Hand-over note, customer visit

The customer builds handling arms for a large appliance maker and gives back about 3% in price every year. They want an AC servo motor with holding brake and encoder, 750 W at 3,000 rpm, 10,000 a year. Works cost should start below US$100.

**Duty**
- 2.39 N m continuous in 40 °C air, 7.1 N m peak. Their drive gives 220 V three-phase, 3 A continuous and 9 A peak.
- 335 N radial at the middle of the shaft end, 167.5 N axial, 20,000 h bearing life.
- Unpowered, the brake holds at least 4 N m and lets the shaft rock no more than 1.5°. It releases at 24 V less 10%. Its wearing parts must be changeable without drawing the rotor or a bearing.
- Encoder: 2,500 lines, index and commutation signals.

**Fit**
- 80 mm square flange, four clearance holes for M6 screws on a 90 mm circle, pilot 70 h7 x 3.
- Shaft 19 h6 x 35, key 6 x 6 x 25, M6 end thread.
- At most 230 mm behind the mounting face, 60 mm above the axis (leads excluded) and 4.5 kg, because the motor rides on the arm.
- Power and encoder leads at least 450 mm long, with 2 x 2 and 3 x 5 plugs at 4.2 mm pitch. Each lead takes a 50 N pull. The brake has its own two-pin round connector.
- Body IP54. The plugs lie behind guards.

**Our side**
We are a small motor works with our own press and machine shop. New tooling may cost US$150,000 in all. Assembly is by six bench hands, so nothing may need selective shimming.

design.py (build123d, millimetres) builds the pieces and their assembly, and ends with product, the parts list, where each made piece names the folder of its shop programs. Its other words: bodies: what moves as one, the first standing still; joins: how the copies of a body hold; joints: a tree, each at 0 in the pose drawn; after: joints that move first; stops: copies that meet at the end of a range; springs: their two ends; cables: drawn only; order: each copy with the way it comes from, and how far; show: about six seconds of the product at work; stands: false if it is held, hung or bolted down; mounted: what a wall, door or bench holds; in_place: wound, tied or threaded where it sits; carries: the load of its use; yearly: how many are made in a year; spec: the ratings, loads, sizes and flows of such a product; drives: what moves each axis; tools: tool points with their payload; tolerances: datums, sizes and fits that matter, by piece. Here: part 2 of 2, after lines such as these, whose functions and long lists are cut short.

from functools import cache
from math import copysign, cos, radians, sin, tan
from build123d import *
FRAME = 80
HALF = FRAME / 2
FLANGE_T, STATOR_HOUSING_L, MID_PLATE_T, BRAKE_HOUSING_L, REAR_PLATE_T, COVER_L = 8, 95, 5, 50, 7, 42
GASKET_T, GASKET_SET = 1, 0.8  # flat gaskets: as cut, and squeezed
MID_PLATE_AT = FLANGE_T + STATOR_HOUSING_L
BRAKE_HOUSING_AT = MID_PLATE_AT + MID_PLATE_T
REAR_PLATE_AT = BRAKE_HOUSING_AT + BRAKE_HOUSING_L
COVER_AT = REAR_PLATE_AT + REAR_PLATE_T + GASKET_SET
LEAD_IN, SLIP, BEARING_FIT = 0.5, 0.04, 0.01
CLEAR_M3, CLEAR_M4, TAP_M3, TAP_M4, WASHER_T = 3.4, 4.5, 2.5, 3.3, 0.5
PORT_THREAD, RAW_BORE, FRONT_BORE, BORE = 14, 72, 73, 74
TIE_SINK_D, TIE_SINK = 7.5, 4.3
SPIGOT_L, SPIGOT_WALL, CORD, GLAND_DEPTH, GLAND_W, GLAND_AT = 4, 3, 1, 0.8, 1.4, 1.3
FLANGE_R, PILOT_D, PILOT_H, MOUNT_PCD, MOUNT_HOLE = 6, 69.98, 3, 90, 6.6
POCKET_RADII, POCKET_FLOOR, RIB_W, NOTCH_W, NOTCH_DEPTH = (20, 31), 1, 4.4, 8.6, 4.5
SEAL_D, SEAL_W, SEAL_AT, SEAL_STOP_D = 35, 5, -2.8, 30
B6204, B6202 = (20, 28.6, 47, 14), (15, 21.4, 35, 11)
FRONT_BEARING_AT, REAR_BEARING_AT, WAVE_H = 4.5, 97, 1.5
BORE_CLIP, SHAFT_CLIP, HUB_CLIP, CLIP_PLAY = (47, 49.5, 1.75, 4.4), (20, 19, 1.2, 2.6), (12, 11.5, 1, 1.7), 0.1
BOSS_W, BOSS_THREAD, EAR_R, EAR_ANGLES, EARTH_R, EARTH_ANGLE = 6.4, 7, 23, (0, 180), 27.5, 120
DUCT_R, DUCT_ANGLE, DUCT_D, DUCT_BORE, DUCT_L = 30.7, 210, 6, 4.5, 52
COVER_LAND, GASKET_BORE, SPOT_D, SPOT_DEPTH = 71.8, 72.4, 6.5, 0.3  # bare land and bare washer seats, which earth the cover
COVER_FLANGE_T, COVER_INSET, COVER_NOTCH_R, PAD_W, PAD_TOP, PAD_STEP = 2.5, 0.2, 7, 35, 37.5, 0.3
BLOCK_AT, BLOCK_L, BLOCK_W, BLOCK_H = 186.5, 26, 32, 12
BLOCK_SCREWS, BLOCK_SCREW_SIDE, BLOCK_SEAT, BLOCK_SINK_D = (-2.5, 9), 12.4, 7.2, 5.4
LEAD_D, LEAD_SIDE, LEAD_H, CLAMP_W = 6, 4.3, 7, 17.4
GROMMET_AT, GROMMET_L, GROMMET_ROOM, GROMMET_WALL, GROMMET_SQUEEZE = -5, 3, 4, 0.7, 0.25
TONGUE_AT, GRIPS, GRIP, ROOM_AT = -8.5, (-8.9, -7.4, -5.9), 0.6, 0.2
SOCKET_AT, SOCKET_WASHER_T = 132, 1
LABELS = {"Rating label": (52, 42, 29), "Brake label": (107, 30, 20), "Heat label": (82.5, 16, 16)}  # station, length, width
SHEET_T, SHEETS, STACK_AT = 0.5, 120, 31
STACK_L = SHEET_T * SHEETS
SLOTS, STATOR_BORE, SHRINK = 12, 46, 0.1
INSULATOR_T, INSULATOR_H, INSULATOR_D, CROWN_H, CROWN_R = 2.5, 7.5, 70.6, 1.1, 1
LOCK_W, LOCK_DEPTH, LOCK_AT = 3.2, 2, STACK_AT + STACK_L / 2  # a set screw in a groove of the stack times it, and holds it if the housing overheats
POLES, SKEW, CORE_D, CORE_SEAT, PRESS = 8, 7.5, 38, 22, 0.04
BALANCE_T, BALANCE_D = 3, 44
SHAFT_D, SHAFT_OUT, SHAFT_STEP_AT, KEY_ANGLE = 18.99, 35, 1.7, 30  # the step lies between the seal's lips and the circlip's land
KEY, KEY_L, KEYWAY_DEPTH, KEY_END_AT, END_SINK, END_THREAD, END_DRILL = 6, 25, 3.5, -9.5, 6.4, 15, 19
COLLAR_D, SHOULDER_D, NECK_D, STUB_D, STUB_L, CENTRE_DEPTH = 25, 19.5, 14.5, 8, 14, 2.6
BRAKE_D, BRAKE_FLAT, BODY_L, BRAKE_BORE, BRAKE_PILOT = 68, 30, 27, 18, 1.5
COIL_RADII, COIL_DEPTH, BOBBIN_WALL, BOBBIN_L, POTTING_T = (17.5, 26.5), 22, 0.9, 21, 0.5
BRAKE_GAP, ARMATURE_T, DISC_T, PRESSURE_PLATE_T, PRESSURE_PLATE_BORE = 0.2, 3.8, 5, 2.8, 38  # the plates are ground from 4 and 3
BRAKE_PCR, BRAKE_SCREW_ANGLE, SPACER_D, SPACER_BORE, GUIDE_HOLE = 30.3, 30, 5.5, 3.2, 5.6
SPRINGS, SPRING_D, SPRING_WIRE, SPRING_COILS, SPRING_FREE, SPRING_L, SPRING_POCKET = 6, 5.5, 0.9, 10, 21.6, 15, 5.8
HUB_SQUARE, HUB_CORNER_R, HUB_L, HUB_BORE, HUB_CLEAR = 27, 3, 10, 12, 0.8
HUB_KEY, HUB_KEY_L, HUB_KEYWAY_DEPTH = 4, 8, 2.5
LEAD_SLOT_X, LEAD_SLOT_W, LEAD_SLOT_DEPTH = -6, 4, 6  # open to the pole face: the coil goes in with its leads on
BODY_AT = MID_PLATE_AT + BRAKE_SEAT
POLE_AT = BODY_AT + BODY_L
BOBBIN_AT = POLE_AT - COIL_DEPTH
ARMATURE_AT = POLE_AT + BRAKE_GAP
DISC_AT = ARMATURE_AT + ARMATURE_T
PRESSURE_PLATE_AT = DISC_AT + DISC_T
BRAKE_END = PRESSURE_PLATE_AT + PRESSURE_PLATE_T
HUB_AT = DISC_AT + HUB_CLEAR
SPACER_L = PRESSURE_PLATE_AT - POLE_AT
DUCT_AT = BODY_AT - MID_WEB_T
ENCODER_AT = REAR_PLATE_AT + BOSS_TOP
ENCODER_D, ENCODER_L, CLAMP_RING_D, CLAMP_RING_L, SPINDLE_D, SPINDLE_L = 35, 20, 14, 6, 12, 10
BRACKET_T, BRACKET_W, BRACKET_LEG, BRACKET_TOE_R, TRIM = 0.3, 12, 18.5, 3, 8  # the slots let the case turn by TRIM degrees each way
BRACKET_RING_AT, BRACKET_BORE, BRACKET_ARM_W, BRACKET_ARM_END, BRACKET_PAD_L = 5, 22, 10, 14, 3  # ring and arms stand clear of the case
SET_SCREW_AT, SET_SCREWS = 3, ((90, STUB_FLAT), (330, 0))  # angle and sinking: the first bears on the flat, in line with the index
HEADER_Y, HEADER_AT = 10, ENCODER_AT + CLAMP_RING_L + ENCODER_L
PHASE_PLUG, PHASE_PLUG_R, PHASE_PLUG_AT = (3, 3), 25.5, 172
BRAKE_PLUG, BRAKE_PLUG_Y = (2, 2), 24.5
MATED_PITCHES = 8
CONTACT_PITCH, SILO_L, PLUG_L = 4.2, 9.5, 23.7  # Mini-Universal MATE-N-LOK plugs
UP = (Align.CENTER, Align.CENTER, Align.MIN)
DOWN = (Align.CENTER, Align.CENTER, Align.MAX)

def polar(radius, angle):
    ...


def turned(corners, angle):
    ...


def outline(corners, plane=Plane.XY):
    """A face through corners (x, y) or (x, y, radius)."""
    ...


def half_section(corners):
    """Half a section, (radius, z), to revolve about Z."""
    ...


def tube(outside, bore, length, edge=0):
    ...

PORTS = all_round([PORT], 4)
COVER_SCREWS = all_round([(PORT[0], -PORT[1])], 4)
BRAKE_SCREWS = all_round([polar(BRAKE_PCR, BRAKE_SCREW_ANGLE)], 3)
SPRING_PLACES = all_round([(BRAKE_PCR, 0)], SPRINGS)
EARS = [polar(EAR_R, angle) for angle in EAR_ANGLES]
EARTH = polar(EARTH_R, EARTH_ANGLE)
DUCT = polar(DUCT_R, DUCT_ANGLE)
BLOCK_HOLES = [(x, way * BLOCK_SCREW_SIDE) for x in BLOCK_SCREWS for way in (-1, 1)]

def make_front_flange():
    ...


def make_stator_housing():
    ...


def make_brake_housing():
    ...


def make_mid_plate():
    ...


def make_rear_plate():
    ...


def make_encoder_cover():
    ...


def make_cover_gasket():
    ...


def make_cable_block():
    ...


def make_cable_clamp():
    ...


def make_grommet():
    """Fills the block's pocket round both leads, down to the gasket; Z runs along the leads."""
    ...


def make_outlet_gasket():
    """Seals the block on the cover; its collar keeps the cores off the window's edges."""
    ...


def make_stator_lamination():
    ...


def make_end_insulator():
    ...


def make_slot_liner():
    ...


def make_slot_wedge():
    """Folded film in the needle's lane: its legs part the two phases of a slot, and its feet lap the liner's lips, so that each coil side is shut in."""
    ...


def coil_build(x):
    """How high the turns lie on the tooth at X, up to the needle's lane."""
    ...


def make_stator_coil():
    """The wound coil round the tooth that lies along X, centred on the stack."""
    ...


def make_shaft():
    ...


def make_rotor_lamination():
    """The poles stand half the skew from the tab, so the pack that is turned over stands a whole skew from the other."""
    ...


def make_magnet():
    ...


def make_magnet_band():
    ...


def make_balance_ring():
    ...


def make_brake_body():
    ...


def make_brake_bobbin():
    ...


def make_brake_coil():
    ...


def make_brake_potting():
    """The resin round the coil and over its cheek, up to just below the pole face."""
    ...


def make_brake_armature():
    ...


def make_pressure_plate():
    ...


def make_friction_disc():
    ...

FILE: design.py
def brake_hub_hole(bore):
    with BuildSketch() as hole:
        Circle(bore / 2)
        Rectangle(HUB_KEY + 0.02, HUB_BORE / 2 + 1.8, align=(Align.CENTER, Align.MIN))
    return hole.sketch


def hub_square(stock):
    with BuildSketch() as square:
        RectangleRounded(HUB_SQUARE + 2 * stock, HUB_SQUARE + 2 * stock, HUB_CORNER_R + 3.4 * stock)
    return square.sketch


def brake_hub_compact(stock=0):
    with BuildPart() as hub:
        extrude(hub_square(stock), amount=HUB_L - LEAD_IN)
        with BuildSketch(Plane.XY.offset(HUB_L - LEAD_IN)):  # lead-in for the disc, with a land for the punch
            RectangleRounded(HUB_SQUARE - 0.5, HUB_SQUARE - 0.5, HUB_CORNER_R)
        extrude(amount=LEAD_IN, taper=45)
        extrude(brake_hub_hole(HUB_BORE - 2 * stock), amount=HUB_L, mode=Mode.SUBTRACT)
    return hub.part


def make_brake_hub():
    return brake_hub_compact()


def make_brake_spacer():
    return tube(SPACER_D, SPACER_BORE, SPACER_L)


def make_brake_spring():
    return tube(SPRING_D, SPRING_D - 2 * SPRING_WIRE, SPRING_L)


# ---- Bought parts
def ball_track(bore, ring, outside, play=0):
    """The two radii of the room that the balls sweep; it reaches 1 into the inner ring."""
    ball = 0.15 * (outside - bore)
    return ring / 2 - 1 + ball, ball - play


def make_inner_ring(bore, ring, outside, width):
    with BuildPart() as inner:
        add(tube(ring, bore, width, 0.3))
        with Locations((0, 0, width / 2)):
            Torus(*ball_track(bore, ring, outside), mode=Mode.SUBTRACT)
    return inner.part


def make_outer_ring(bore, ring, outside, width):
    """With its balls and seals."""
    with BuildPart() as outer:
        add(tube(outside, ring + 0.6, width, 0.3))
        for z, align in ((0, UP), (width, DOWN)):  # the seals lie below the faces of the rings
            with Locations((0, 0, z)):
                Cylinder(outside / 2 - (outside - bore) / 8, 0.3, align=align, mode=Mode.SUBTRACT)
        with Locations((0, 0, width / 2)):
            Torus(*ball_track(bore, ring, outside, 0.1))
    return outer.part


def make_circlip(seat, groove, thickness, band):
    """DIN 471 or DIN 472, as it sits in its groove, with two eyes."""
    way = 1 if groove < seat else -1
    eyes = [polar(groove / 2 + way * (band + 1.2) / 2, 90 + side * 320 / groove) for side in (-1, 1)]
    with BuildPart() as clip:
        with BuildSketch():
            Circle(groove / 2 + max(way * band, 0))
            Circle(groove / 2 + min(way * band, 0), mode=Mode.SUBTRACT)
            with Locations(*eyes):
                Circle((band + 1.1) / 2)
                Circle(band / 4 + 0.2, mode=Mode.SUBTRACT)
            Rectangle(2, groove, align=(Align.CENTER, Align.MIN), mode=Mode.SUBTRACT)
        extrude(amount=thickness)
    return clip.part


def make_wave_washer():
    strip, waves = 0.4, 3
    rims = [Edge.make_spline([(*polar(r, a), (WAVE_H - strip) * (1 + cos(radians(waves * a))) / 2) for a in range(0, 360, 10)], periodic=True) for r in (15.2, 17.3)]
    with BuildPart() as washer:
        add(Solid.extrude(Face.make_surface_from_curves(*rims), (0, 0, strip)))
    return washer.part


def make_shaft_seal():
    """Double-lip seal; its closed face is Z = 0."""
    r, lip = SEAL_D / 2, SHAFT_D / 2
    with BuildPart() as seal:
        revolve(half_section([(lip, 0.2), (lip + 2.4, 0.2), (lip + 2.7, 0.9), (lip + 3.8, 0.9), (lip + 4.1, 0), (r - 0.4, 0), (r, 0.4), (r, SEAL_W), (r - 1.5, SEAL_W),
                              (r - 1.5, 1.9), (lip + 2.4, 1.9), (lip + 2.4, 4.4), (lip + 0.8, 4.4), (lip, 3.6), (lip, 3.2), (lip + 1, 1.8), (lip, 0.8)]), Axis.Z)
    return seal.part


def make_o_ring(bore):
    with BuildPart() as ring:
        Torus((bore - CORD) / 2, CORD / 2)
    return ring.part


def make_key(size, length, square_end=False):
    """DIN 6885 form A, or form AB with its square end toward -X."""
    with BuildPart() as key:
        with BuildSketch():
            SlotOverall(length, size)
            if square_end:
                Rectangle(length / 2, size, align=(Align.MAX, Align.CENTER))
        extrude(amount=size)
        chamfer(key.edges().group_by(Axis.Z)[-1], 0.25)
    return key.part


def make_cap_screw(d, length):
    """ISO 4762."""
    head, key = {3: (5.5, 2.5), 4: (7, 3)}[d]
    with BuildPart() as screw:
        revolve(half_section([(0, -length), (0.39 * d, -length), (d / 2, 0.12 * d - length), (d / 2, 0), (head / 2, 0), (head / 2, 0.9 * d), (head / 2 - 0.1 * d, d), (0, d)]), Axis.Z)
        with BuildSketch(Plane.XY.offset(d)):
            RegularPolygon(key / 2, 6, major_radius=False)
        extrude(amount=-0.55 * d, mode=Mode.SUBTRACT)
    return screw.part


def make_pan_screw(d, length):
    """ISO 7045."""
    head, high = {2.5: (5, 2.1), 3: (5.6, 2.4)}[d]
    with BuildPart() as screw:
        revolve(half_section([(0, -length), (0.44 * d, -length), (d / 2, 0.12 * d - length), (d / 2, 0), (head / 2, 0), (head / 2, high), (0, high)]), Axis.Z)
        fillet(screw.edges().group_by(Axis.Z)[-1], 0.55 * high)
        with BuildSketch(Plane.XY.offset(high)):
            for angle in (0, 90):
                Rectangle(0.5 * head, 0.13 * head, rotation=angle)
        extrude(amount=-0.55 * high, mode=Mode.SUBTRACT)
    return screw.part


def make_washer_screw():
    """Pan screw M3 x 10 with a captive serrated washer; Z = 0 is the face that bears."""
    with BuildPart() as screw:
        Cylinder(6 / 2, WASHER_T, align=UP)
        with Locations((0, 0, WASHER_T)):
            add(make_pan_screw(3, 10))
    return screw.part


def make_set_screw(length):
    """ISO 4026 M3."""
    with BuildPart() as screw:
        revolve(half_section([(0, -length), (1.1, -length), (1.5, 0.4 - length), (1.5, 0), (0, 0)]), Axis.Z)
        with BuildSketch():
            RegularPolygon(1.5 / 2, 6, major_radius=False)
        extrude(amount=-1.2, mode=Mode.SUBTRACT)
    return screw.part


def make_earth_lug():
    """Ring terminal with its barrel bent up."""
    with BuildPart() as lug:
        with BuildSketch():
            SlotCenterPoint((2.5, 0), (0, 0), 5.6)
            Circle(3.2 / 2, mode=Mode.SUBTRACT)
        extrude(amount=0.8)
        with Locations((6, 0, 0.8)):
            add(tube(3.2, 1.8, 5))
    return lug.part


def make_encoder_case():
    """The closed case with its 15-way socket and its spring bracket: a free ring with two feet on Z = 0 and, across them, two arms that hold the case."""
    back, foot, root, outer = CLAMP_RING_L + ENCODER_L, EAR_R + BRACKET_TOE_R, BRACKET_BORE / 2 + 0.5, BRACKET_LEG + BRACKET_T
    top, pad = BRACKET_RING_AT + BRACKET_T, BRACKET_ARM_END - BRACKET_PAD_L
    strip = [(root, top), (outer, top), (outer, BRACKET_T), (foot, BRACKET_T), (foot, 0), (BRACKET_LEG, 0), (BRACKET_LEG, BRACKET_RING_AT), (root, BRACKET_RING_AT)]
    arm = [(root, BRACKET_RING_AT), (outer, BRACKET_RING_AT), (outer, BRACKET_ARM_END), (root, BRACKET_ARM_END), (root, pad), (BRACKET_LEG, pad), (BRACKET_LEG, top), (root, top)]
    with BuildPart() as case:
        with Locations((0, 0, CLAMP_RING_L)):
            Cylinder(ENCODER_D / 2, ENCODER_L, align=UP)
            fillet(case.edges().group_by(Axis.Z)[-1], 1)
            Cylinder(SPINDLE_D / 2 + 0.1, SPINDLE_L + 0.5, align=UP, mode=Mode.SUBTRACT)
        with Locations((0, 0, BRACKET_RING_AT)):
            add(tube(ENCODER_D, BRACKET_BORE, BRACKET_T))
        for way in (-1, 1):
            extrude(half_section([(way * x, z) for x, z in strip]), amount=BRACKET_W / 2, both=True)
            extrude(outline([(way * y, z) for y, z in arm], Plane.YZ), amount=BRACKET_ARM_W / 2, both=True)
        toes = case.edges().filter_by(Axis.Z).group_by(Axis.X)
        fillet(toes[0] + toes[-1], BRACKET_TOE_R)  # the feet stay off the phase wires at the ends of the slots
        with BuildSketch():
            for angle in EAR_ANGLES:
                with BuildLine(mode=Mode.PRIVATE):
                    path = CenterArc((0, 0), EAR_R, angle - TRIM, 2 * TRIM)
                SlotArc(path, CLEAR_M3)
        extrude(amount=BRACKET_T, mode=Mode.SUBTRACT)
        with Locations((0, HEADER_Y, back)):  # JST SH, side entry toward +Y
            Box(17, 4.25, 2.9, align=UP)
            with Locations((0, 0.6, 0.5)):
                Box(15.8, 3.1, 1.9, align=UP, mode=Mode.SUBTRACT)
    return case.part


def make_encoder_spindle():
    """The encoder's hollow shaft with its clamp ring."""
    bore, ring, spindle, end = STUB_D / 2, CLAMP_RING_D / 2, SPINDLE_D / 2, CLAMP_RING_L + SPINDLE_L
    with BuildPart() as hollow:
        revolve(half_section([(bore, 0.3), (bore + 0.3, 0), (ring, 0), (ring, CLAMP_RING_L - 0.5), (spindle, CLAMP_RING_L - 0.5), (spindle, end), (bore, end)]), Axis.Z)
        for angle, _ in SET_SCREWS:
            with Locations(Pos(0, 0, SET_SCREW_AT) * Rot(0, 0, angle) * Rot(0, 90, 0)):
                Cylinder(3 / 2, CLAMP_RING_D, align=UP, mode=Mode.SUBTRACT)
    return hollow.part


def make_wire_socket(ways, pitch):
    """Wire-to-wire socket along Z, with a keyway and a ramp for the plug's latch; its wires leave at Z = 0."""
    length, depth = 5.5 * pitch, 2.2 * pitch
    with BuildPart() as socket:
        Box(2 * pitch, (ways + 1) * pitch, length, align=UP)
        with Locations((0, 0, length)):
            Box(1.2 * pitch, (ways + 0.2) * pitch, depth, align=DOWN, mode=Mode.SUBTRACT)
            with Locations((-0.6 * pitch, pitch / 2, 0)):
                Box(0.4 * pitch, 0.4 * pitch, depth, align=DOWN, mode=Mode.SUBTRACT)
        extrude(half_section([(pitch, length - 2), (pitch + 0.5, length - 2), (pitch, length - 0.5)]), amount=pitch / 2, both=True)
    return socket.part


def make_wire_plug(ways, pitch):
    """The plug as it sits in that socket, with its key and its latch."""
    mouth, end, nose, arm = 5.5 * pitch, MATED_PITCHES * pitch, 2.1 * pitch, pitch + 0.55
    hook = [(pitch, end - 1), (arm + 0.6, end - 1), (arm + 0.6, mouth - 3.4), (arm, mouth - 3.4), (pitch + 0.05, mouth - 2.05), (arm, mouth - 2.05), (arm, end - 2), (pitch, end - 2)]
    with BuildPart() as plug:
        with Locations((0, 0, mouth)):
            Box(2 * pitch, (ways + 0.6) * pitch, end - mouth, align=UP)
            Box(1.2 * pitch - 0.1, (ways + 0.2) * pitch - 0.1, nose, align=DOWN)
            with Locations((-0.6 * pitch, pitch / 2, 0)):
                Box(0.3 * pitch, 0.3 * pitch, nose, align=DOWN)
        extrude(half_section(hook), amount=pitch / 2, both=True)
    return plug.part


def make_encoder_connector():
    with BuildPart() as plug:
        with Locations((0, 0.6, 0.5)):
            Box(15.84, 3.05, 1.9, align=UP)
        with Locations((0, 3.125, 0.1)):
            Box(18, 2, 2.8, align=UP)
    return plug.part


def make_brake_socket():
    """Round two-pin bayonet socket; Z = 0 is the underside of its collar."""
    with BuildPart() as socket:
        revolve(half_section([(0, -4), (6, -4), (6, 0), (7.5, 0), (7.5, 1.4), (7, 2), (6.4, 2), (6.4, 10.4), (6.1, 10.7), (5.5, 10.7), (5.5, 3), (0, 3)]), Axis.Z)
        with Locations(*[Rot(0, 0, angle) * Pos(5.6, 0, 7) * Rot(0, 90, 0) for angle in (70, 190, 310)]):
            Cylinder(0.8, 1.3, align=UP)
        with Locations((0, -1.8, -5.5), (0, 1.8, -5.5)):  # pins, with solder cups below
            Cylinder(0.6, 14, align=UP)
    return socket.part


def plug_housing(across, high):
    """Contact silos from X = 0, then the body."""
    contacts = GridLocations(CONTACT_PITCH, CONTACT_PITCH, across, high).locations
    with BuildPart() as plug:
        with BuildSketch(Plane.YZ):
            with Locations(*contacts):
                RectangleRounded(3.7, 3.7, 0.6)
        extrude(amount=SILO_L)
        with BuildSketch(Plane.YZ.offset(SILO_L)):
            RectangleRounded(across * CONTACT_PITCH + 1.2, high * CONTACT_PITCH + 1.2, 0.5)
        extrude(amount=PLUG_L - SILO_L)
        with BuildSketch(Plane.YZ):
            with Locations(*contacts):
                Circle(1.4)
        extrude(amount=SILO_L, mode=Mode.SUBTRACT)
    return plug.part


def latch(base):
    """A rocker latch on a face that lies at base from the plug's axis."""
    return [(3, base + 1.6), (4.5, base + 0.4), (6, base + 0.4), (6, base + 1.6), (12.5, base + 1.6), (12.5, base - 0.2), (14.5, base - 0.2), (14.5, base + 1.6), (19, base + 2), (19, base + 3.2), (3, base + 2.8)]


def make_power_plug():
    with BuildPart() as plug:
        add(plug_housing(2, 2))
        extrude(outline([(x, -y) for x, y in latch(CONTACT_PITCH + 0.6)]), amount=1.7, both=True)
        with Locations((PLUG_L - 0.6, 0, 0)):
            Box(1.2, 2 * CONTACT_PITCH + 2, 2 * CONTACT_PITCH + 2)
    return plug.part


def make_encoder_plug():
    with BuildPart() as plug:
        add(plug_housing(5, 3))
        extrude(outline([(x, -y) for x, y in latch(1.5 * CONTACT_PITCH + 0.6)], Plane.XZ), amount=1.7, both=True)
        # backshell with its cable clamp
        with BuildSketch(Plane.XZ):
            Polygon((19.5, -9), (27, -9), (32, -7), (41, -7), (41, 7), (32, 7), (27, 9), (19.5, 9), align=None)
        extrude(amount=12.5, both=True)
        with Locations((20.5, 0, 8.5)):
            Box(2, 19, 1.6, mode=Mode.SUBTRACT)
        with Locations((36.5, -8, 7), (36.5, 8, 7)):
            Cylinder(2.4, 2, align=DOWN, mode=Mode.SUBTRACT)
    return plug.part


def make_label(length, width):
    with BuildPart() as label:
        with BuildSketch():
            RectangleRounded(length, width, 2)
        extrude(amount=0.15)
    return label.part


# ---- Places
MOTOR = Pos(0, 0, HALF) * Location(Plane.YZ)
BLOCK = Pos(BLOCK_AT, 0, HALF + PAD_TOP + GASKET_SET)
POWER_PLUG = Location((-2.8, -27.6, 85.8), (31, 0, 18))
ENCODER_PLUG = Location((2.7, 4.5, 94), (18, -3, 0))
TIE = Pos(73, -12, 104.5) * Rot(0, -13, 12) * Location(Plane.YZ) * Rot(0, 0, 140)
FORWARD = Rot(180, 0, 0)
KEYED = Rot(0, 0, -KEY_ANGLE)
PHASE_JOINT = MOTOR * Rot(0, 0, DUCT_ANGLE) * Pos(PHASE_PLUG_R, 0, PHASE_PLUG_AT)
BRAKE_JOINT = MOTOR * Location(Plane((-MATED_PITCHES * BRAKE_PLUG[1] / 2, BRAKE_PLUG_Y, BRAKE_END + BRAKE_PLUG[1]), x_dir=(0, 0, 1), z_dir=(1, 0, 0)))


def at(station, place=(0, 0)):
    return MOTOR * Pos(*place, station)


def gland(root, way):
    return at(root + way * (GLAND_AT + GLAND_W / 2))


def key_place(station, floor):
    return at(station) * KEYED * Location(Plane((0, floor, 0), x_dir=(0, 0, 1), z_dir=(0, 1, 0)))


# ---- Wires and leads
PHASE_D, LINK_D, BRAKE_WIRE_D, SIGNAL_D, TIE_D = 1.8, 1.5, 1, 0.7, 1.3
FIRST_COIL, LINK_RADII, STAR_RADIUS = DUCT_ANGLE - 360 / SLOTS, (27.2, 29, 30.8), 25.4
IN_DUCT, BRAKE_WIRE_WAY = ((0.55, -0.95), (-1.1, 0), (0.55, 0.95)), BRAKE_FLAT + 1.6
JACKET_END = BLOCK_AT + ROOM_AT
LEAD_LEVEL = PAD_TOP + GASKET_SET + LEAD_H
POWER_LEAD = [(153, -8.5, 90), (131, -12.5, 96.5), (113, -16.5, 105), (94, -19, 108.5), (74.5, -17.5, 109.5), (53.5, -16.5, 112), (31.5, -18.5, 113),
              (10.5, -19, 111.5), (-0.5, -27.5, 101.5), (3.5, -38.5, 89), (18.5, -42.5, 83.5), (37.5, -34.5, 86.5), (55.5, -22, 92), (74, -13, 103),
              (90, -10, 117), (105, -8.5, 129.5), (124, -7, 137.5), (138, -2, 136.5), (153.5, 3.5, 134.5), (162.5, 12.5, 126.5), (161.5, 20.5, 115),
              (149.5, 24.5, 104), (130, 19, 100.5), (109, 6, 103.5), (89, -2, 110.5), (68.5, -10.5, 107), (50.5, -16, 98)]
ENCODER_LEAD = [(158.5, 1.5, 90), (141.5, -1, 94.5), (120.5, -5.5, 97), (102.5, -12, 100.5), (82, -18, 103), (60, -22, 106.5), (37.5, -27.5, 109.5),
                (14, -32.5, 113), (-6.5, -33, 111), (-17.5, -23.5, 102), (-15.5, -13, 91.5), (-3.5, -7.5, 84), (16.5, -9.5, 84), (36.5, -12.5, 86.5),
                (56.5, -12.5, 94.5), (75.5, -3.5, 104.5), (94.5, 7.5, 109.5), (115.5, 16.5, 113), (134, 22, 114), (152.5, 16.5, 119), (158, 2, 124.5),
                (150, -12.5, 127.5), (135, -18, 125.5), (117.5, -17.5, 118), (100, -13, 110.5), (80, -8.5, 100.5), (63, -2, 94)]


def spot(place, *point):
    return (place * Pos(*point)).position


def cable(d, finish, stops):
    return {"d": d, "finish": finish, "through": [["frame", [round(v, 2) for v in point], [round(v, 3) for v in way]] for point, way in stops]}


def wire(d, finish, corners, radius, place=MOTOR):
    """A wire laid straight from corner to corner, and bent round each."""
    points = [spot(place, *corner) for corner in corners]
    stops = [(points[0], (points[1] - points[0]).normalized())]
    for before, corner, after in zip(points, points[1:], points[2:]):
        come, go = (corner - before).normalized(), (after - corner).normalized()
        half = radians(come.get_angle(go)) / 2
        middle = corner + (go - come).normalized() * radius * (1 / cos(half) - 1)
        stops += [(corner - come * radius * tan(half), come), (middle, (come + go).normalized()), (corner + go * radius * tan(half), go)]
    return cable(d, finish, stops + [(points[-1], stops[-1][1])])


def lead(side, bends, plug, reach):
    """A jacketed lead from inside the cable block to the back of its plug."""
    end, level = spot(plug, reach, 0, 0), HALF + LEAD_LEVEL
    path = Edge.make_spline([(BLOCK_AT - BLOCK_L / 2 + 2, side, level), *bends, end], tangents=[(-1, 0, 0), spot(plug, reach - 1, 0, 0) - end])
    return cable(LEAD_D, "black rubber", [((JACKET_END, side, level), (-1, 0, 0)), *[(path @ (k / 70), path % (k / 70)) for k in range(71)]])


def end_turn(radius):
    """The station of the coils' rear ends at that radius."""
    return STACK_AT + STACK_L + INSULATOR_T + CROWN_H + coil_build(radius)


def link(radius, first, last):
    """The winding's own wire from one coil to another, in a glass-fibre sleeve; it lies on the rear end turns and is varnished to them."""
    start, end, steps = FIRST_COIL + first * 360 / SLOTS + 4, FIRST_COIL + last * 360 / SLOTS - 4, 3 * (last - first)
    angles = [start + (end - start) * k / steps for k in range(steps + 1)]
    return cable(LINK_D, "#e6dfc0 plastic", [(spot(MOTOR, *polar(radius, a), end_turn(radius) + LINK_D / 2 + 0.2), (0, *polar(1, a + 90))) for a in angles])


def phase(k, finish):
    """From the first coil of a phase, through the tube, to the socket under the encoder cover."""
    start, top = polar(LINK_RADII[k], (k - 1) * 360 / SLOTS), end_turn(LINK_RADII[k])
    duct, way = (DUCT_R + IN_DUCT[k][0], IN_DUCT[k][1]), (PHASE_PLUG_R, (k - 1) * PHASE_PLUG[1])
    reach = [(*duct, top)] if k == 1 else [(*start, top), (*start, top + 5.6), (*duct, top + 5.6)]
    return wire(PHASE_D, finish, [*reach, (*duct, DUCT_AT + DUCT_L + 3), (*way, PHASE_PLUG_AT - 3), (*way, PHASE_PLUG_AT)], 5.5, MOTOR * Rot(0, 0, DUCT_ANGLE))


def outlet_corners(across, up):
    """A core of the power lead from below the cover's window to the end of the jacket."""
    x, turn = across - LEAD_SIDE, JACKET_END + 6.6 + up
    return [(x, 29 + up, turn), (x, LEAD_LEVEL + up, turn), (x, LEAD_LEVEL + up, JACKET_END)]


def power_core(k, finish, across, up):
    """From the plug under the cover, behind the encoder, into the power lead."""
    way, end = turned([(PHASE_PLUG_R, (k - 1) * PHASE_PLUG[1])], DUCT_ANGLE)[0], PHASE_PLUG_AT + MATED_PITCHES * PHASE_PLUG[1]
    return wire(PHASE_D, finish, [(*way, end), (*way, end + 6), (2.4 * k - 14, 14, end + 6), *outlet_corners(across, up)], 5.5)


def brake_wire(finish, way, side):
    """Over the brake's flat and down to the plug behind it: from the coil (side -1), or from the socket (side 1)."""
    end, y, level = side * MATED_PITCHES * BRAKE_PLUG[1] / 2, BRAKE_PLUG_Y + way * BRAKE_PLUG[1] / 2, BRAKE_END + BRAKE_PLUG[1]
    x = end + side * (4.2 - way)
    source = (1.8 * way, HALF + SOCKET_WASHER_T - 5.5, SOCKET_AT) if side > 0 else (LEAD_SLOT_X + 0.8 * way, COIL_RADII[1] - 1.2, POLE_AT - LEAD_SLOT_DEPTH + 2)
    return wire(BRAKE_WIRE_D, finish, [source, (source[0], BRAKE_WIRE_WAY, source[2]), (x, BRAKE_WIRE_WAY, PRESSURE_PLATE_AT - 1), (x, BRAKE_WIRE_WAY, level),
                                       (x, y, level), (end, y, level)], 3.02)


def encoder_core(way, finish):
    """One core of the encoder lead, from the jacket's end to its way of the connector."""
    x, up, pin, level = LEAD_SIDE - (way // 3 - 2) * 0.8, (way % 3 - 1) * 0.8, 7 - way, HEADER_AT + 1.5
    turn = JACKET_END + 6.5 + up
    return wire(SIGNAL_D, finish, [(x, LEAD_LEVEL + up, JACKET_END), (x, LEAD_LEVEL + up, turn), (x, 29, turn), (pin, 19, level), (pin, HEADER_Y + 4.1, level)], 4 + up)


def plug_core(finish, y, z):
    return wire(PHASE_D, finish, [(37, y, z), (PLUG_L, 2.1 * y, 2.1 * z)], 0, POWER_PLUG)


def marker(y, z):
    return wire(3.8, "white plastic", [(PLUG_L + 10, 1.6 * y, 1.6 * z), (PLUG_L, 2.1 * y, 2.1 * z)], 0, POWER_PLUG)


def twist_tie():
    """Two turns of coated wire round the folded leads, and its twisted end."""
    turns = [spot(TIE, 12.2 * cos(radians(a)), 9 * sin(radians(a)), a / 250 - 1.5) for a in range(-60, 661, 30)]
    path = Edge.make_spline([*turns, spot(TIE, 10.5, -7, 5), spot(TIE, 9, -6.5, 11)])
    return cable(TIE_D, "black plastic", [(path @ (k / 40), path % (k / 40)) for k in range(41)])


EARTH_BARREL = spot(Pos(*EARTH) * Rot(0, 0, EARTH_ANGLE + 90), 6, 0, ENCODER_AT + 5.8)
CORES = (("red plastic", -1, 1), ("blue plastic", 1, 1), ("black plastic", 1, -1), ("#9aa81e plastic", -1, -1))  # U, V, W, earth
ENCODER_CORES = ("red", "black", *[shade for colour in ("green", "blue", "yellow", "brown", "grey", "orange") for shade in (colour, "white")], "grey")  # 5 V, 0 V, six pairs, screen

if __name__ == "__main__":
    stator_lamination, rotor_lamination, magnet, coil, liner = make_stator_lamination(), make_rotor_lamination(), make_magnet(), make_stator_coil(), make_slot_liner()

    insulator, balance_ring, joint_ring, spring, spacer = make_end_insulator(), make_balance_ring(), make_o_ring(BORE), make_brake_spring(), make_brake_spacer()
    flange_screw, tie_screw, brake_screw = make_cap_screw(4, 14), make_cap_screw(4, 70), make_cap_screw(3, 45)
    encoder_screw, block_screw, set_screw = make_pan_screw(3, 6), make_pan_screw(2.5, 12), make_set_screw(3)
    cover_screw, wedge = make_washer_screw(), make_slot_wedge()
    teeth = [Rot(0, 0, FIRST_COIL + k * 360 / SLOTS) for k in range(SLOTS)]
    packs = [Location(), Pos(0, 0, SHEET_T) * Rot(0, 180, 0)]
    assembly = Compound(children=[
        at(FLANGE_T) * make_stator_housing(),  # Stator housing-1
        at(0) * make_front_flange(),  # Front flange-1
        at(MID_PLATE_AT) * make_mid_plate(),  # Mid plate-1
        at(BRAKE_HOUSING_AT) * make_brake_housing(),  # Brake housing-1
        at(REAR_PLATE_AT) * make_rear_plate(),  # Rear plate-1
        at(COVER_AT) * make_encoder_cover(),  # Encoder cover-1
        *[at(NOTCH_DEPTH, port) * FORWARD * flange_screw for port in PORTS],  # Flange screw
        *[at(REAR_PLATE_AT + REAR_PLATE_T - TIE_SINK, port) * tie_screw for port in PORTS],  # Tie screw
        *[at(COVER_AT + COVER_FLANGE_T - SPOT_DEPTH, place) * cover_screw for place in COVER_SCREWS],  # Cover screw
        gland(FLANGE_T, 1) * make_o_ring(FRONT_BORE),  # Flange O-ring-1
        *[gland(*place) * joint_ring for place in ((MID_PLATE_AT, -1), (BRAKE_HOUSING_AT, 1), (REAR_PLATE_AT, -1))],  # Joint O-ring
        at(COVER_AT - (GASKET_T + GASKET_SET) / 2) * make_cover_gasket(),  # Cover gasket-1
        *[at(STACK_AT + k * SHEET_T) * stator_lamination for k in range(SHEETS)],  # Stator lamination
        Pos(LOCK_AT, 0, FRAME) * make_set_screw(5),  # Stator screw-1
        at(STACK_AT) * FORWARD * insulator,  # End insulator-1
        at(STACK_AT + STACK_L) * insulator,  # End insulator-2
        *[at(STACK_AT - INSULATOR_T) * tooth * Rot(0, 0, 180 / SLOTS) * liner for tooth in teeth],  # Slot liner
        *[at(STACK_AT + STACK_L / 2) * tooth * coil for tooth in teeth],  # Stator coil
        *[at(STACK_AT - INSULATOR_T) * tooth * Rot(0, 0, 180 / SLOTS) * wedge for tooth in teeth],  # Slot wedge
        at(0) * KEYED * make_shaft(),  # Shaft-1
        key_place(KEY_END_AT - KEY_L / 2, SHAFT_D / 2 - KEYWAY_DEPTH) * make_key(KEY, KEY_L, True),  # Output key-1
        *[at(station) * balance_ring for station in (STACK_AT - BALANCE_T, STACK_AT + STACK_L)],  # Balance ring
        *[at(STACK_AT + k * SHEET_T) * KEYED * packs[2 * k // SHEETS] * rotor_lamination for k in range(SHEETS)],  # Rotor lamination
        *[at(STACK_AT + row * STACK_L / 2) * KEYED * Rot(0, 0, (0.5 - row) * SKEW + k * 360 / POLES) * magnet for row in (0, 1) for k in range(POLES)],  # Magnet
        at(STACK_AT) * make_magnet_band(),  # Magnet band-1
        at(SEAL_AT) * make_shaft_seal(),  # Shaft seal-1
        at(FRONT_BEARING_AT) * make_inner_ring(*B6204),  # Front bearing inner-1
        at(FRONT_BEARING_AT) * make_outer_ring(*B6204),  # Front bearing outer-1
        at(FRONT_BEARING_AT - SHAFT_CLIP[2]) * make_circlip(*SHAFT_CLIP),  # Shaft circlip-1
        at(FRONT_BEARING_AT + B6204[3]) * make_circlip(*BORE_CLIP),  # Bore circlip-1
        at(REAR_BEARING_AT) * make_inner_ring(*B6202),  # Rear bearing inner-1
        at(REAR_BEARING_AT) * make_outer_ring(*B6202),  # Rear bearing outer-1
        at(REAR_BEARING_AT + B6202[3]) * make_wave_washer(),  # Wave washer-1
        key_place(HUB_AT + HUB_L / 2, HUB_BORE / 2 - HUB_KEYWAY_DEPTH) * make_key(HUB_KEY, HUB_KEY_L),  # Hub key-1
        at(HUB_AT) * KEYED * make_brake_hub(),  # Brake hub-1
        at(HUB_AT + HUB_L) * KEYED * make_circlip(*HUB_CLIP),  # Hub circlip-1
        at(BODY_AT) * make_brake_body(),  # Brake body-1
        at(BOBBIN_AT) * Rot(0, 0, Vector(1, 0).get_angle(Vector(LEAD_SLOT_X, COIL_RADII[1]))) * make_brake_bobbin(),  # Brake bobbin-1
        at(BOBBIN_AT) * make_brake_coil(),  # Brake coil-1
        at(BOBBIN_AT) * make_brake_potting(),  # Brake potting-1
        *[at(ARMATURE_AT - SPRING_L, place) * spring for place in SPRING_PLACES],  # Brake spring
        at(ARMATURE_AT) * make_brake_armature(),  # Brake armature-1
        at(DISC_AT) * KEYED * make_friction_disc(),  # Friction disc-1
        *[at(POLE_AT, place) * spacer for place in BRAKE_SCREWS],  # Brake spacer
        at(PRESSURE_PLATE_AT) * make_pressure_plate(),  # Pressure plate-1
        *[at(BRAKE_END, place) * brake_screw for place in BRAKE_SCREWS],  # Brake screw
        BRAKE_JOINT * make_wire_socket(*BRAKE_PLUG),  # Brake coil socket-1
        BRAKE_JOINT * make_wire_plug(*BRAKE_PLUG),  # Brake coil plug-1
        at(DUCT_AT, DUCT) * tube(DUCT_D, DUCT_BORE, DUCT_L),  # Wire duct-1
        PHASE_JOINT * make_wire_socket(*PHASE_PLUG),  # Phase socket-1
        PHASE_JOINT * make_wire_plug(*PHASE_PLUG),  # Phase plug-1
        Pos(SOCKET_AT, 0, FRAME) * tube(15, 12, SOCKET_WASHER_T),  # Socket washer-1
        Pos(SOCKET_AT, 0, FRAME + SOCKET_WASHER_T) * make_brake_socket(),  # Brake socket-1
        at(ENCODER_AT) * make_encoder_case(),  # Encoder case-1
        at(ENCODER_AT) * KEYED * make_encoder_spindle(),  # Encoder spindle-1
        *[at(ENCODER_AT + BRACKET_T, place) * encoder_screw for place in EARS],  # Encoder screw
        *[at(ENCODER_AT + SET_SCREW_AT) * KEYED * Rot(0, 0, angle) * Pos(CLAMP_RING_D / 2 - sunk, 0, 0) * Rot(0, 90, 0) * set_screw for angle, sunk in SET_SCREWS],  # Set screw
        at(HEADER_AT, (0, HEADER_Y)) * make_encoder_connector(),  # Encoder connector-1
        at(ENCODER_AT, EARTH) * Rot(0, 0, EARTH_ANGLE + 90) * make_earth_lug(),  # Earth lug-1
        at(ENCODER_AT + 0.8, EARTH) * tube(6, 3.2, 0.4),  # Earth washer-1
        at(ENCODER_AT + 1.2, EARTH) * make_pan_screw(3, 6),  # Earth screw-1
        BLOCK * Pos(0, 0, -(GASKET_T + GASKET_SET) / 2) * make_outlet_gasket(),  # Outlet gasket-1
        BLOCK * make_cable_clamp(),  # Cable clamp-1
        BLOCK * Pos(GROMMET_AT + (GROMMET_ROOM - GROMMET_L) / 2, 0, 0) * Location(Plane.YZ) * make_grommet(),  # Grommet-1
        BLOCK * make_cable_block(),  # Cable block-1
        *[BLOCK * Pos(x, y, BLOCK_SEAT) * block_screw for x, y in BLOCK_HOLES],  # Block screw
        POWER_PLUG * make_power_plug(),  # Power plug-1
        ENCODER_PLUG * make_encoder_plug(),  # Encoder plug-1
        Pos(LABELS["Rating label"][0], 0, FRAME) * make_label(*LABELS["Rating label"][1:]),  # Rating label-1
        Pos(LABELS["Brake label"][0], 0, FRAME) * make_label(*LABELS["Brake label"][1:]),  # Brake label-1
        Pos(LABELS["Heat label"][0], 0, FRAME) * make_label(*LABELS["Heat label"][1:]),  # Heat label-1
    ])


def copies(name, count):
    return [f"{name}-{k + 1}" for k in range(count)]


def put(names, way=(1, 0, 0), travel=30):
    return {"put": names if isinstance(names, list) else [names], "from": list(way), "travel": travel}


def made(folder, material, finish, **more):
    return {"folder": folder, "material": material, "finish": finish, **more}


def bought(name, material, finish, grams, **more):
    return {"bought": name, "material": material, "finish": finish, "grams": grams, **more}


FRONT, REAR, TOP = (-1, 0, 0), (1, 0, 0), (0, 0, 1)
KEY_SIDE = (0, sin(radians(KEY_ANGLE)), cos(radians(KEY_ANGLE)))
STATOR_SHEETS, ROTOR_SHEETS = copies("Stator lamination", SHEETS), copies("Rotor lamination", SHEETS)
COILS, LINERS, WEDGES, MAGNETS = copies("Stator coil", SLOTS), copies("Slot liner", SLOTS), copies("Slot wedge", SLOTS), copies("Magnet", 2 * POLES)
PACKS = ROTOR_SHEETS[:SHEETS // 2], ROTOR_SHEETS[SHEETS // 2:]
AXIS = {"at": [0, 0, HALF], "axis": [1, 0, 0]}
SHAFT_END = [-SHAFT_OUT / 2, 0, HALF]
BLACK = "#141416 paint"
ENCODER = "closed hollow-shaft servo encoder 35 x 26, bore 8, with bearings and spring bracket: 2500 lines, index, 8-pole U V W, RS-422, 5 V 1.2 W, -20 to 105 C"

product = {
    "name": "AC servo motor, 80 mm, 750 W, with brake",
    "yearly": 10000,
    "pieces": {
        "Front flange": made("front_flange", "aluminium A380", BLACK),
        "Stator housing": made("stator_housing", "aluminium 6063-T6", BLACK),
        "Mid plate": made("mid_plate", "aluminium A380", BLACK),
        "Brake housing": made("brake_housing", "aluminium 6063-T6", BLACK),
        "Rear plate": made("rear_plate", "aluminium A380", BLACK),
        "Encoder cover": made("encoder_cover", "aluminium A380", BLACK),
        "Cable block": made("cable_block", "PA6-GF30 V0", "black plastic"),
        "Cable clamp": made("cable_clamp", "PA6-GF30 V0", "black plastic"),
        "Cover gasket": made("cover_gasket", "rubber NBR", "black rubber"),
        "Grommet": made("grommet", "rubber NBR", "black rubber"),
        "Outlet gasket": made("outlet_gasket", "rubber NBR", "black rubber"),
        "Stator lamination": made("stator_lamination", "electrical steel M400-50A", "steel"),
        "End insulator": made("end_insulator", "PBT-GF30 V0", "#d9cf9a plastic"),
        "Slot liner": made("slot_liner", "PET", "white plastic", flexible=True),
        "Slot wedge": made("slot_wedge", "PET", "white plastic", flexible=True),
        "Shaft": made("shaft", "steel C45", "steel"),
        "Rotor lamination": made("rotor_lamination", "electrical steel M400-50A", "steel"),
        "Balance ring": made("balance_ring", "aluminium 6061-T6", "aluminium"),
        "Brake body": made("brake_body", "sintered steel", "blackened steel"),
        "Brake bobbin": made("brake_bobbin", "PBT-GF30 V0", "#d9cf9a plastic"),
        "Brake armature": made("brake_armature", "mild steel S235", "blackened steel"),
        "Pressure plate": made("pressure_plate", "mild steel S235", "blackened steel"),
        "Friction disc": made("friction_disc", "bakelite", "#5b4630 plastic"),
        "Brake hub": made("brake_hub", "sintered steel", "blackened steel"),
        "Brake spacer": made("brake_spacer", "free-cutting steel 11SMnPb30", "blackened steel"),
        "Brake spring": made("brake_spring", "spring steel", "steel"),
        "Stator coil": bought("enamelled copper wire 0.63 mm, grade 2, class F, 46 turns, impregnated with varnish", "copper", "copper", 20),
        "Brake coil": bought("enamelled copper wire 0.3 mm, class F, 1100 turns, taped: 24 V 15 W", "copper", "copper", 98),
        "Brake potting": bought("epoxy potting resin, class F", "epoxy", "black plastic", 3),
        "Magnet": bought("NdFeB arc magnet N42SH, R19 x 3 x 30, nickel plated", "NdFeB", "nickel", 8.8),
        "Magnet band": bought("glass-fibre banding tape with epoxy, 0.3 mm", "glass fibre", "#c9c27a plastic", 4.5),
        "Front bearing inner": {"bought": "BEARING 6204", "grams": 36},
        "Front bearing outer": {"bought": "BEARING 6204", "grams": 70},
        "Rear bearing inner": {"bought": "BEARING 6202", "grams": 15},
        "Rear bearing outer": {"bought": "BEARING 6202", "grams": 30},
        "Wave washer": bought("wave spring washer for a 35 mm bearing, free height 3, 70 N at 1.5", "spring steel", "blackened steel", 0.7, flexible=True),
        "Bore circlip": bought("circlip DIN 472 47 x 1.75", "spring steel", "blackened steel", 7, flexible=True),
        "Shaft circlip": bought("circlip DIN 471 20 x 1.2", "spring steel", "blackened steel", 1.3, flexible=True),
        "Hub circlip": bought("circlip DIN 471 12 x 1", "spring steel", "blackened steel", 0.5, flexible=True),
        "Shaft seal": bought("radial shaft seal TC 19 x 35 x 5", "rubber NBR", "black rubber", 6),
        "Flange O-ring": {"bought": "ORING 71x1"},
        "Joint O-ring": {"bought": "ORING 72x1"},
        "Wire duct": bought("glass-epoxy tube 6 x 4.5 x 52", "glass fibre", "#c9c27a plastic", 1.2),
        "Output key": bought("parallel key DIN 6885 C 6 x 6 x 25", "steel C45", "steel", 6.8),
        "Hub key": bought("parallel key DIN 6885 A 4 x 4 x 8", "steel C45", "steel", 0.9),
        "Flange screw": {"bought": "ISO4762 M4x14", "finish": "zinc steel"},
        "Tie screw": {"bought": "ISO4762 M4x70", "finish": "zinc steel"},
        "Brake screw": {"bought": "ISO4762 M3x45"},
        "Cover screw": bought("pan head screw with captive serrated washer, GB 9074.2 M3 x 10", "bolt steel 23MnB4", "zinc steel", 1,
                              threads=[{"male": True, "d": 3, "pitch": 0.5, "from": [0, 0, 0], "to": [0, 0, WASHER_T - 10]}]),
        "Encoder screw": {"bought": "ISO7045 M3x6"},
        "Earth screw": {"bought": "ISO7045 M3x6"},
        "Block screw": {"bought": "ISO7045 M2.5x12", "finish": "zinc steel"},
        "Set screw": {"bought": "ISO4026 M3x3"},
        "Stator screw": {"bought": "ISO4026 M3x5"},
        "Earth washer": bought("serrated lock washer DIN 6798 A 3.2", "spring steel", "zinc steel", 0.06),
        "Earth lug": bought("crimp ring terminal M3, 0.75 mm2, bent 90 degrees", "copper", "tin", 0.5),
        "Encoder case": bought(ENCODER, "aluminium 6061-T6", "aluminium", 50),
        "Encoder spindle": bought(ENCODER, "stainless steel 303", "steel", 12,
                                  threads=[{"male": False, "d": 3, "pitch": 0.5, "from": [*polar(CLAMP_RING_D / 2, angle), SET_SCREW_AT], "to": [*polar(STUB_D / 2, angle), SET_SCREW_AT]}
                                           for angle, _ in SET_SCREWS]),
        "Phase socket": bought("keyed wire-to-wire socket, 3 ways, 3 mm pitch, 600 V 10 A, 105 C", "PA6", "black plastic", 1.5),
        "Phase plug": bought("keyed latching plug, 3 ways, 3 mm pitch, 600 V 10 A, 105 C", "PA6", "black plastic", 1.2),
        "Brake coil socket": bought("keyed wire-to-wire socket, 2 ways, 2 mm pitch, 125 V 2 A, 125 C", "PA6", "white plastic", 0.4),
        "Brake coil plug": bought("keyed latching plug, 2 ways, 2 mm pitch, 125 V 2 A, 125 C", "PA6", "white plastic", 0.3),
        "Encoder connector": bought("JST SH plug SHR-15V-S-B, 15 ways", "PBT-GF30", "white plastic", 0.3),
        "Brake socket": bought("round bayonet socket XS12, 2 pins, 125 V 5 A, M12 x 1", "brass C360", "nickel", 8,
                               threads=[{"male": True, "d": 12, "pitch": 1, "from": [0, 0, 0], "to": [0, 0, -4]}]),
        "Socket washer": bought("sealing washer 12 x 15 x 1", "PA6", "white plastic", 0.1),
        "Power plug": bought("Mini-Universal MATE-N-LOK plug 172167-1, 4 ways, 600 V 9.5 A", "PA6", "black plastic", 3),
        "Encoder plug": bought("Mini-Universal MATE-N-LOK plug 172171-1, 15 ways, with backshell", "PA6", "black plastic", 14),
        "Rating label": bought("self-adhesive polyester label 42 x 29", "PET", "#d8dadc plastic", 0.2),
        "Brake label": bought("self-adhesive polyester label 30 x 20", "PET", "#d8dadc plastic", 0.1),
        "Heat label": bought("self-adhesive polyester label 16 x 16, hot-surface sign ISO 7010 W017", "PET", "yellow plastic", 0.1),
    },
    "bodies": {
        "frame": ["Stator housing-1"],
        # The friction disc turns with the rotor, but also floats along its square hub
        "rotor": ["Shaft-1", "Output key-1", *copies("Balance ring", 2), *ROTOR_SHEETS, *MAGNETS, "Magnet band-1", "Front bearing inner-1", "Shaft circlip-1",
                  "Rear bearing inner-1", "Hub key-1", "Brake hub-1", "Hub circlip-1", "Friction disc-1", "Encoder spindle-1", *copies("Set screw", 2)],
        "armature": ["Brake armature-1"],
    },
    # Screws in metal go in with thread locker, the socket and the stator screw with sealant; threads take no join
    "joins": [
        *[[sheet, "Stator housing-1", "press"] for sheet in STATOR_SHEETS],  # the bonded stack is shrunk in as one
        *[[a, b, "glue"] for a, b in zip(["End insulator-1", *STATOR_SHEETS], [*STATOR_SHEETS, "End insulator-2"])],  # bonding varnish
        *[[liner, "End insulator-2", "glue"] for liner in LINERS],
        *[[coil, insulator, "tie"] for coil in COILS for insulator in copies("End insulator", 2)],
        *[[coil, film, "glue"] for coil, *films in zip(COILS, LINERS, WEDGES) for film in films],  # impregnating varnish
        *[[part, "Shaft-1", "press"] for part in (*ROTOR_SHEETS, *copies("Balance ring", 2), "Front bearing inner-1", "Rear bearing inner-1", "Output key-1", "Hub key-1")],
        *[[a, b, "glue"] for pack in PACKS for a, b in zip(pack, pack[1:])],
        *[[magnet, PACKS[k // POLES][SHEETS // 4], "magnet"] for k, magnet in enumerate(MAGNETS)],
        *[[magnet, part, "glue"] for k, magnet in enumerate(MAGNETS) for part in ("Magnet band-1", f"Balance ring-{k // POLES + 1}")],
        ["Shaft seal-1", "Front flange-1", "press"],
        ["Brake coil-1", "Brake bobbin-1", "tie"],
        *[["Brake potting-1", part, "glue"] for part in ("Brake body-1", "Brake bobbin-1", "Brake coil-1")],
        ["Wire duct-1", "Mid plate-1", "glue"],  # silicone seals the tube in both plates, and the wires in the tube
        ["Brake coil socket-1", "Pressure plate-1", "glue"],
        ["Brake coil plug-1", "Brake coil socket-1", "snap"],
        ["Phase plug-1", "Phase socket-1", "snap"],
        ["Encoder connector-1", "Encoder case-1", "press"],
        ["Rating label-1", "Stator housing-1", "glue"],
        ["Heat label-1", "Stator housing-1", "glue"],
        *[["Brake label-1", housing, "glue"] for housing in ("Stator housing-1", "Brake housing-1")],
    ],
    "joints": [
        {"name": "shaft", "type": "hinge", "on": "frame", "moves": "rotor", **AXIS, "after": {"brake": BRAKE_GAP}},
        {"name": "brake", "type": "slide", "on": "frame", "moves": "armature", "at": [ARMATURE_AT, 0, HALF], "axis": [-1, 0, 0], "range": [0, BRAKE_GAP]},
    ],
    "stops": [
        {"joint": "brake", "at": 0, "between": ["Brake armature-1", "Friction disc-1"]},
        {"joint": "brake", "at": BRAKE_GAP, "between": ["Brake armature-1", "Brake body-1"]},
    ],
    "springs": [{"copy": f"Brake spring-{k + 1}", "from": ["frame", list(spot(MOTOR, x, y, ARMATURE_AT - SPRING_L))],
                 "to": ["armature", list(spot(MOTOR, x, y, ARMATURE_AT))]} for k, (x, y) in enumerate(SPRING_PLACES)],
    "drives": [{"joint": "shaft", "by": ["Stator coil-1", "Magnet-1"], "rated": 2.39, "peak": 7.1, "speed": 18000, "brake": True}],
    "tools": [{"on": "Shaft-1", "at": SHAFT_END, "payload_kg": 34}],
    # Supplies, all from the servo drive, which stands in a cabinet of its own:
    #   220 V three-phase, 3 A rated, 9 A peak: power plug (9.5 A a pin), near lead, U, V and W of 0.75 mm2, phase plug (10 A), tube, stator coils; earth to the lug
    #   24 V DC, 0.65 A, switched by the drive's brake output: brake socket, red and blue wire, brake coil plug (2 A), brake coil
    #   5 V DC, 0.25 A with the drive's 120 ohm terminations: encoder plug, far lead, encoder connector, encoder; A, B, Z, U, V and W return as RS-422 pairs
    # Breaker, fuses and overload trip are in the cabinet. Its stop button cuts the 220 V and the 24 V, and the springs close the brake.
    "cables": [
        lead(-LEAD_SIDE, POWER_LEAD, POWER_PLUG, 37),
        lead(LEAD_SIDE, ENCODER_LEAD, ENCODER_PLUG, 41),
        twist_tie(),
        *[plug_core(*core) for core in CORES],
        *[marker(*core[1:]) for core in CORES[:3]],
        *[phase(k, CORES[k][0]) for k in range(3)],
        *[power_core(k, CORES[k][0], *place) for k, place in enumerate(((-1, -1), (1, 1), (1, -1)))],
        *[link(LINK_RADII[k % 3], k, k + 3) for k in range(SLOTS - 3)],
        *[link(STAR_RADIUS, k, k + 1) for k in (SLOTS - 3, SLOTS - 2)],
        wire(PHASE_D, CORES[3][0], [EARTH_BARREL, EARTH_BARREL + (0, 0, 20.5), *outlet_corners(-1, 1)], 5.5),
        *[brake_wire(finish, way, side) for finish, way in (("red plastic", 1), ("blue plastic", -1)) for side in (-1, 1)],
        *[encoder_core(way, f"{colour} plastic") for way, colour in enumerate(ENCODER_CORES)],
    ],
    "order": [
        {"group": "stator", "steps": [
            {"put": STATOR_SHEETS[:1]},
            *[put(sheet, REAR, 1) for sheet in STATOR_SHEETS[1:]],
            put("End insulator-1", FRONT, 10),
            put(LINERS, REAR, 75),
            put("End insulator-2", REAR, 10),
            {"put": COILS, "in_place": "wound"},  # by a needle 1.7 wide; the links and the splices to the phase wires are sleeved
            put(WEDGES, FRONT, 75),  # from the end that no link crosses; then the stator is dipped in class F varnish, baked, and flash-tested at 1,800 V
        ]},
        *[{"group": f"rotor pack {row + 1}", "steps": [
            {"put": pack[:1]},
            *[put(sheet, REAR, 1) for sheet in pack[1:]],
            put(MAGNETS[row * POLES:(row + 1) * POLES], REAR, STACK_L / 2 + 1),
        ]} for row, pack in enumerate(PACKS)],
        {"group": "rotor", "steps": [
            {"put": ["Shaft-1"]},
            put("Balance ring-1", REAR, 160),
            put("@rotor pack 1", REAR, 155),
            put("@rotor pack 2", REAR, 125),
            put("Balance ring-2", REAR, 95),
            {"put": ["Magnet band-1"], "in_place": "wound"},
            put(["Rear bearing inner-1", "Rear bearing outer-1"], REAR, 90),  # pressed by its inner ring
            put("Hub key-1", KEY_SIDE, 8),  # mid plate, brake magnet and armature pass over it
        ]},
        {"group": "front end", "steps": [
            {"put": ["Front flange-1"]},
            put(["Front bearing inner-1", "Front bearing outer-1"], REAR, 25),
            put("Bore circlip-1", REAR, 10),
            put("@rotor", REAR, 65),
            put("Shaft circlip-1", FRONT, 45),
            put("Shaft seal-1", FRONT, 45),  # over a thin sleeve, which keeps the keyway's edges off its lips
            put("Flange O-ring-1", REAR, 180),
        ]},
        {"group": "mid plate", "steps": [{"put": ["Mid plate-1"]}, put("Wave washer-1", FRONT, 16), put("Joint O-ring-1", FRONT, 10), put("Joint O-ring-2", REAR, 10),
                                         put("Wire duct-1", REAR, 10)]},
        {"group": "brake coil", "steps": [{"put": ["Brake bobbin-1"]}, {"put": ["Brake coil-1"], "in_place": "wound"}]},
        {"group": "brake magnet", "steps": [{"put": ["Brake body-1"]}, put("@brake coil", REAR, 24), {"put": ["Brake potting-1"], "in_place": "poured"}]},
        # The socket is screwed in with its short wires and their plug hanging free
        {"group": "brake housing", "steps": [{"put": ["Brake housing-1"]}, put("Socket washer-1", TOP, 5), put("Brake socket-1", TOP, 12)]},
        {"group": "rear plate", "steps": [{"put": ["Rear plate-1"]}, put("Joint O-ring-3", FRONT, 10)]},
        {"put": ["Stator housing-1"]},
        put("@stator", REAR, 85),  # the housing is heated to 200 C
        put("Stator screw-1", TOP, 8),
        put("@front end", FRONT, 185),
        put(copies("Flange screw", 4), FRONT, 20),
        put("@mid plate", REAR, 90),  # it slides over the bearing; the phase wires, with bare contacts, are led through its tube
        # The brake is built on the closed motor, in full view, and is relined there without a bearing being drawn
        put("@brake magnet", REAR, 75),
        put(copies("Brake spring", SPRINGS), REAR, 22),
        put("Brake armature-1", REAR, 45),
        put(copies("Brake spacer", 3), REAR, 12),
        put("Brake hub-1", REAR, 40),
        put("Friction disc-1", REAR, 40),
        put("Pressure plate-1", REAR, 40),  # a press holds it down against the springs
        put(copies("Brake screw", 3), REAR, 50),
        put("Hub circlip-1", REAR, 30),
        put("Brake coil socket-1", REAR, 10),
        put("@brake housing", REAR, 80),
        {"put": ["Brake coil plug-1"], "path": [[0, 6, 0], [12, 0, 0]]},  # at the housing's open end
        put("@rear plate", REAR, 30),
        put(copies("Tie screw", 4), REAR, 80),
        put("Earth lug-1", REAR, 15),
        put("Earth washer-1", REAR, 15),
        put("Earth screw-1", REAR, 15),
        put(["Encoder case-1", "Encoder spindle-1"], REAR, 18),
        *[put(screw, (0, *polar(1, angle - KEY_ANGLE)), 25) for screw, (angle, _) in zip(copies("Set screw", 2), SET_SCREWS)],
        put("Phase socket-1", REAR, 30),  # snapped onto the phase wires' contacts
        put("Phase plug-1", REAR, 12),  # the leads come through cover and outlet gasket, which slide along them
        put("Encoder connector-1", TOP, 10),
        # Phasing: with the brake lifted, 3 A from U to V holds the rotor at electrical zero; the case is turned in its slots until U and Z switch, and is screwed fast
        put(copies("Encoder screw", 2), REAR, 35),
        put("Cover gasket-1", REAR, 35),
        put("Encoder cover-1", REAR, 35),
        put(copies("Cover screw", 4), REAR, 45),  # the bare land, and serrated washers on bare seats, earth the cover
        put("Outlet gasket-1", TOP, 10),
        put("Cable clamp-1", TOP, 10),
        put("Grommet-1", TOP, 15),
        put("Cable block-1", TOP, 15),
        put(copies("Block screw", 4), TOP, 20),
        put("Output key-1", KEY_SIDE, 8),
        put(["Rating label-1", "Brake label-1", "Heat label-1"], TOP, 5),
        put(["Power plug-1", "Encoder plug-1"], TOP, 30),  # crimped to their leads from behind
    ],
    "show": [
        {"move": {"brake": BRAKE_GAP}, "seconds": 0.4},
        {"move": {"shaft": 90}, "seconds": 0.8},
        {"move": {"shaft": 180}, "seconds": 0.8},
        {"move": {"shaft": 900}, "seconds": 2, "steady": True},
        {"move": {"shaft": 720}, "seconds": 1.4},
        {"move": {"brake": 0}, "seconds": 0.4},
    ],
    "carries": [{"on": ["Shaft-1"], "newtons": 335}],
    "stands": False,
    "mounted": ["Front flange-1"],
    "tolerances": {
        "Stator housing": {"features": [{"at": [0, -BORE / 2, LOCK_AT - FLANGE_T], "size": "JS7"}]},  # the stack's seat
        "Stator lamination": {"features": [{"at": [0, -(BORE + SHRINK) / 2, SHEET_T / 2], "size": [-0.015, 0.075]}]},  # a new die blanks at the low limit, and wears larger
        "Front flange": {"features": [{"at": [0, -PILOT_D / 2, -PILOT_H / 2], "size": [-0.01, 0.02]}]},  # the pilot, 70 h7
        "Shaft": {"features": [{"at": [0, -SHAFT_D / 2, -SHAFT_OUT / 2], "size": [-0.003, 0.01]}]},  # the output end, 19 h6
    },
    "spec": {
        "grams": 3850,
        "volts": 220, "watts": 750,
        "ip": 54,  # the body alone: the plugs are open
        "mates": [["Front flange-1", f"PCD {MOUNT_PCD}"], ["Shaft-1", "M6"]],
        "loads": [{"on": "Shaft-1", "newtons": 335, "way": [0, 0, -1], "at": SHAFT_END}, {"on": "Shaft-1", "newtons": 167.5, "way": [1, 0, 0], "at": SHAFT_END},
                  {"joint": "shaft", "newton_metres": 7.1}],
    },
}
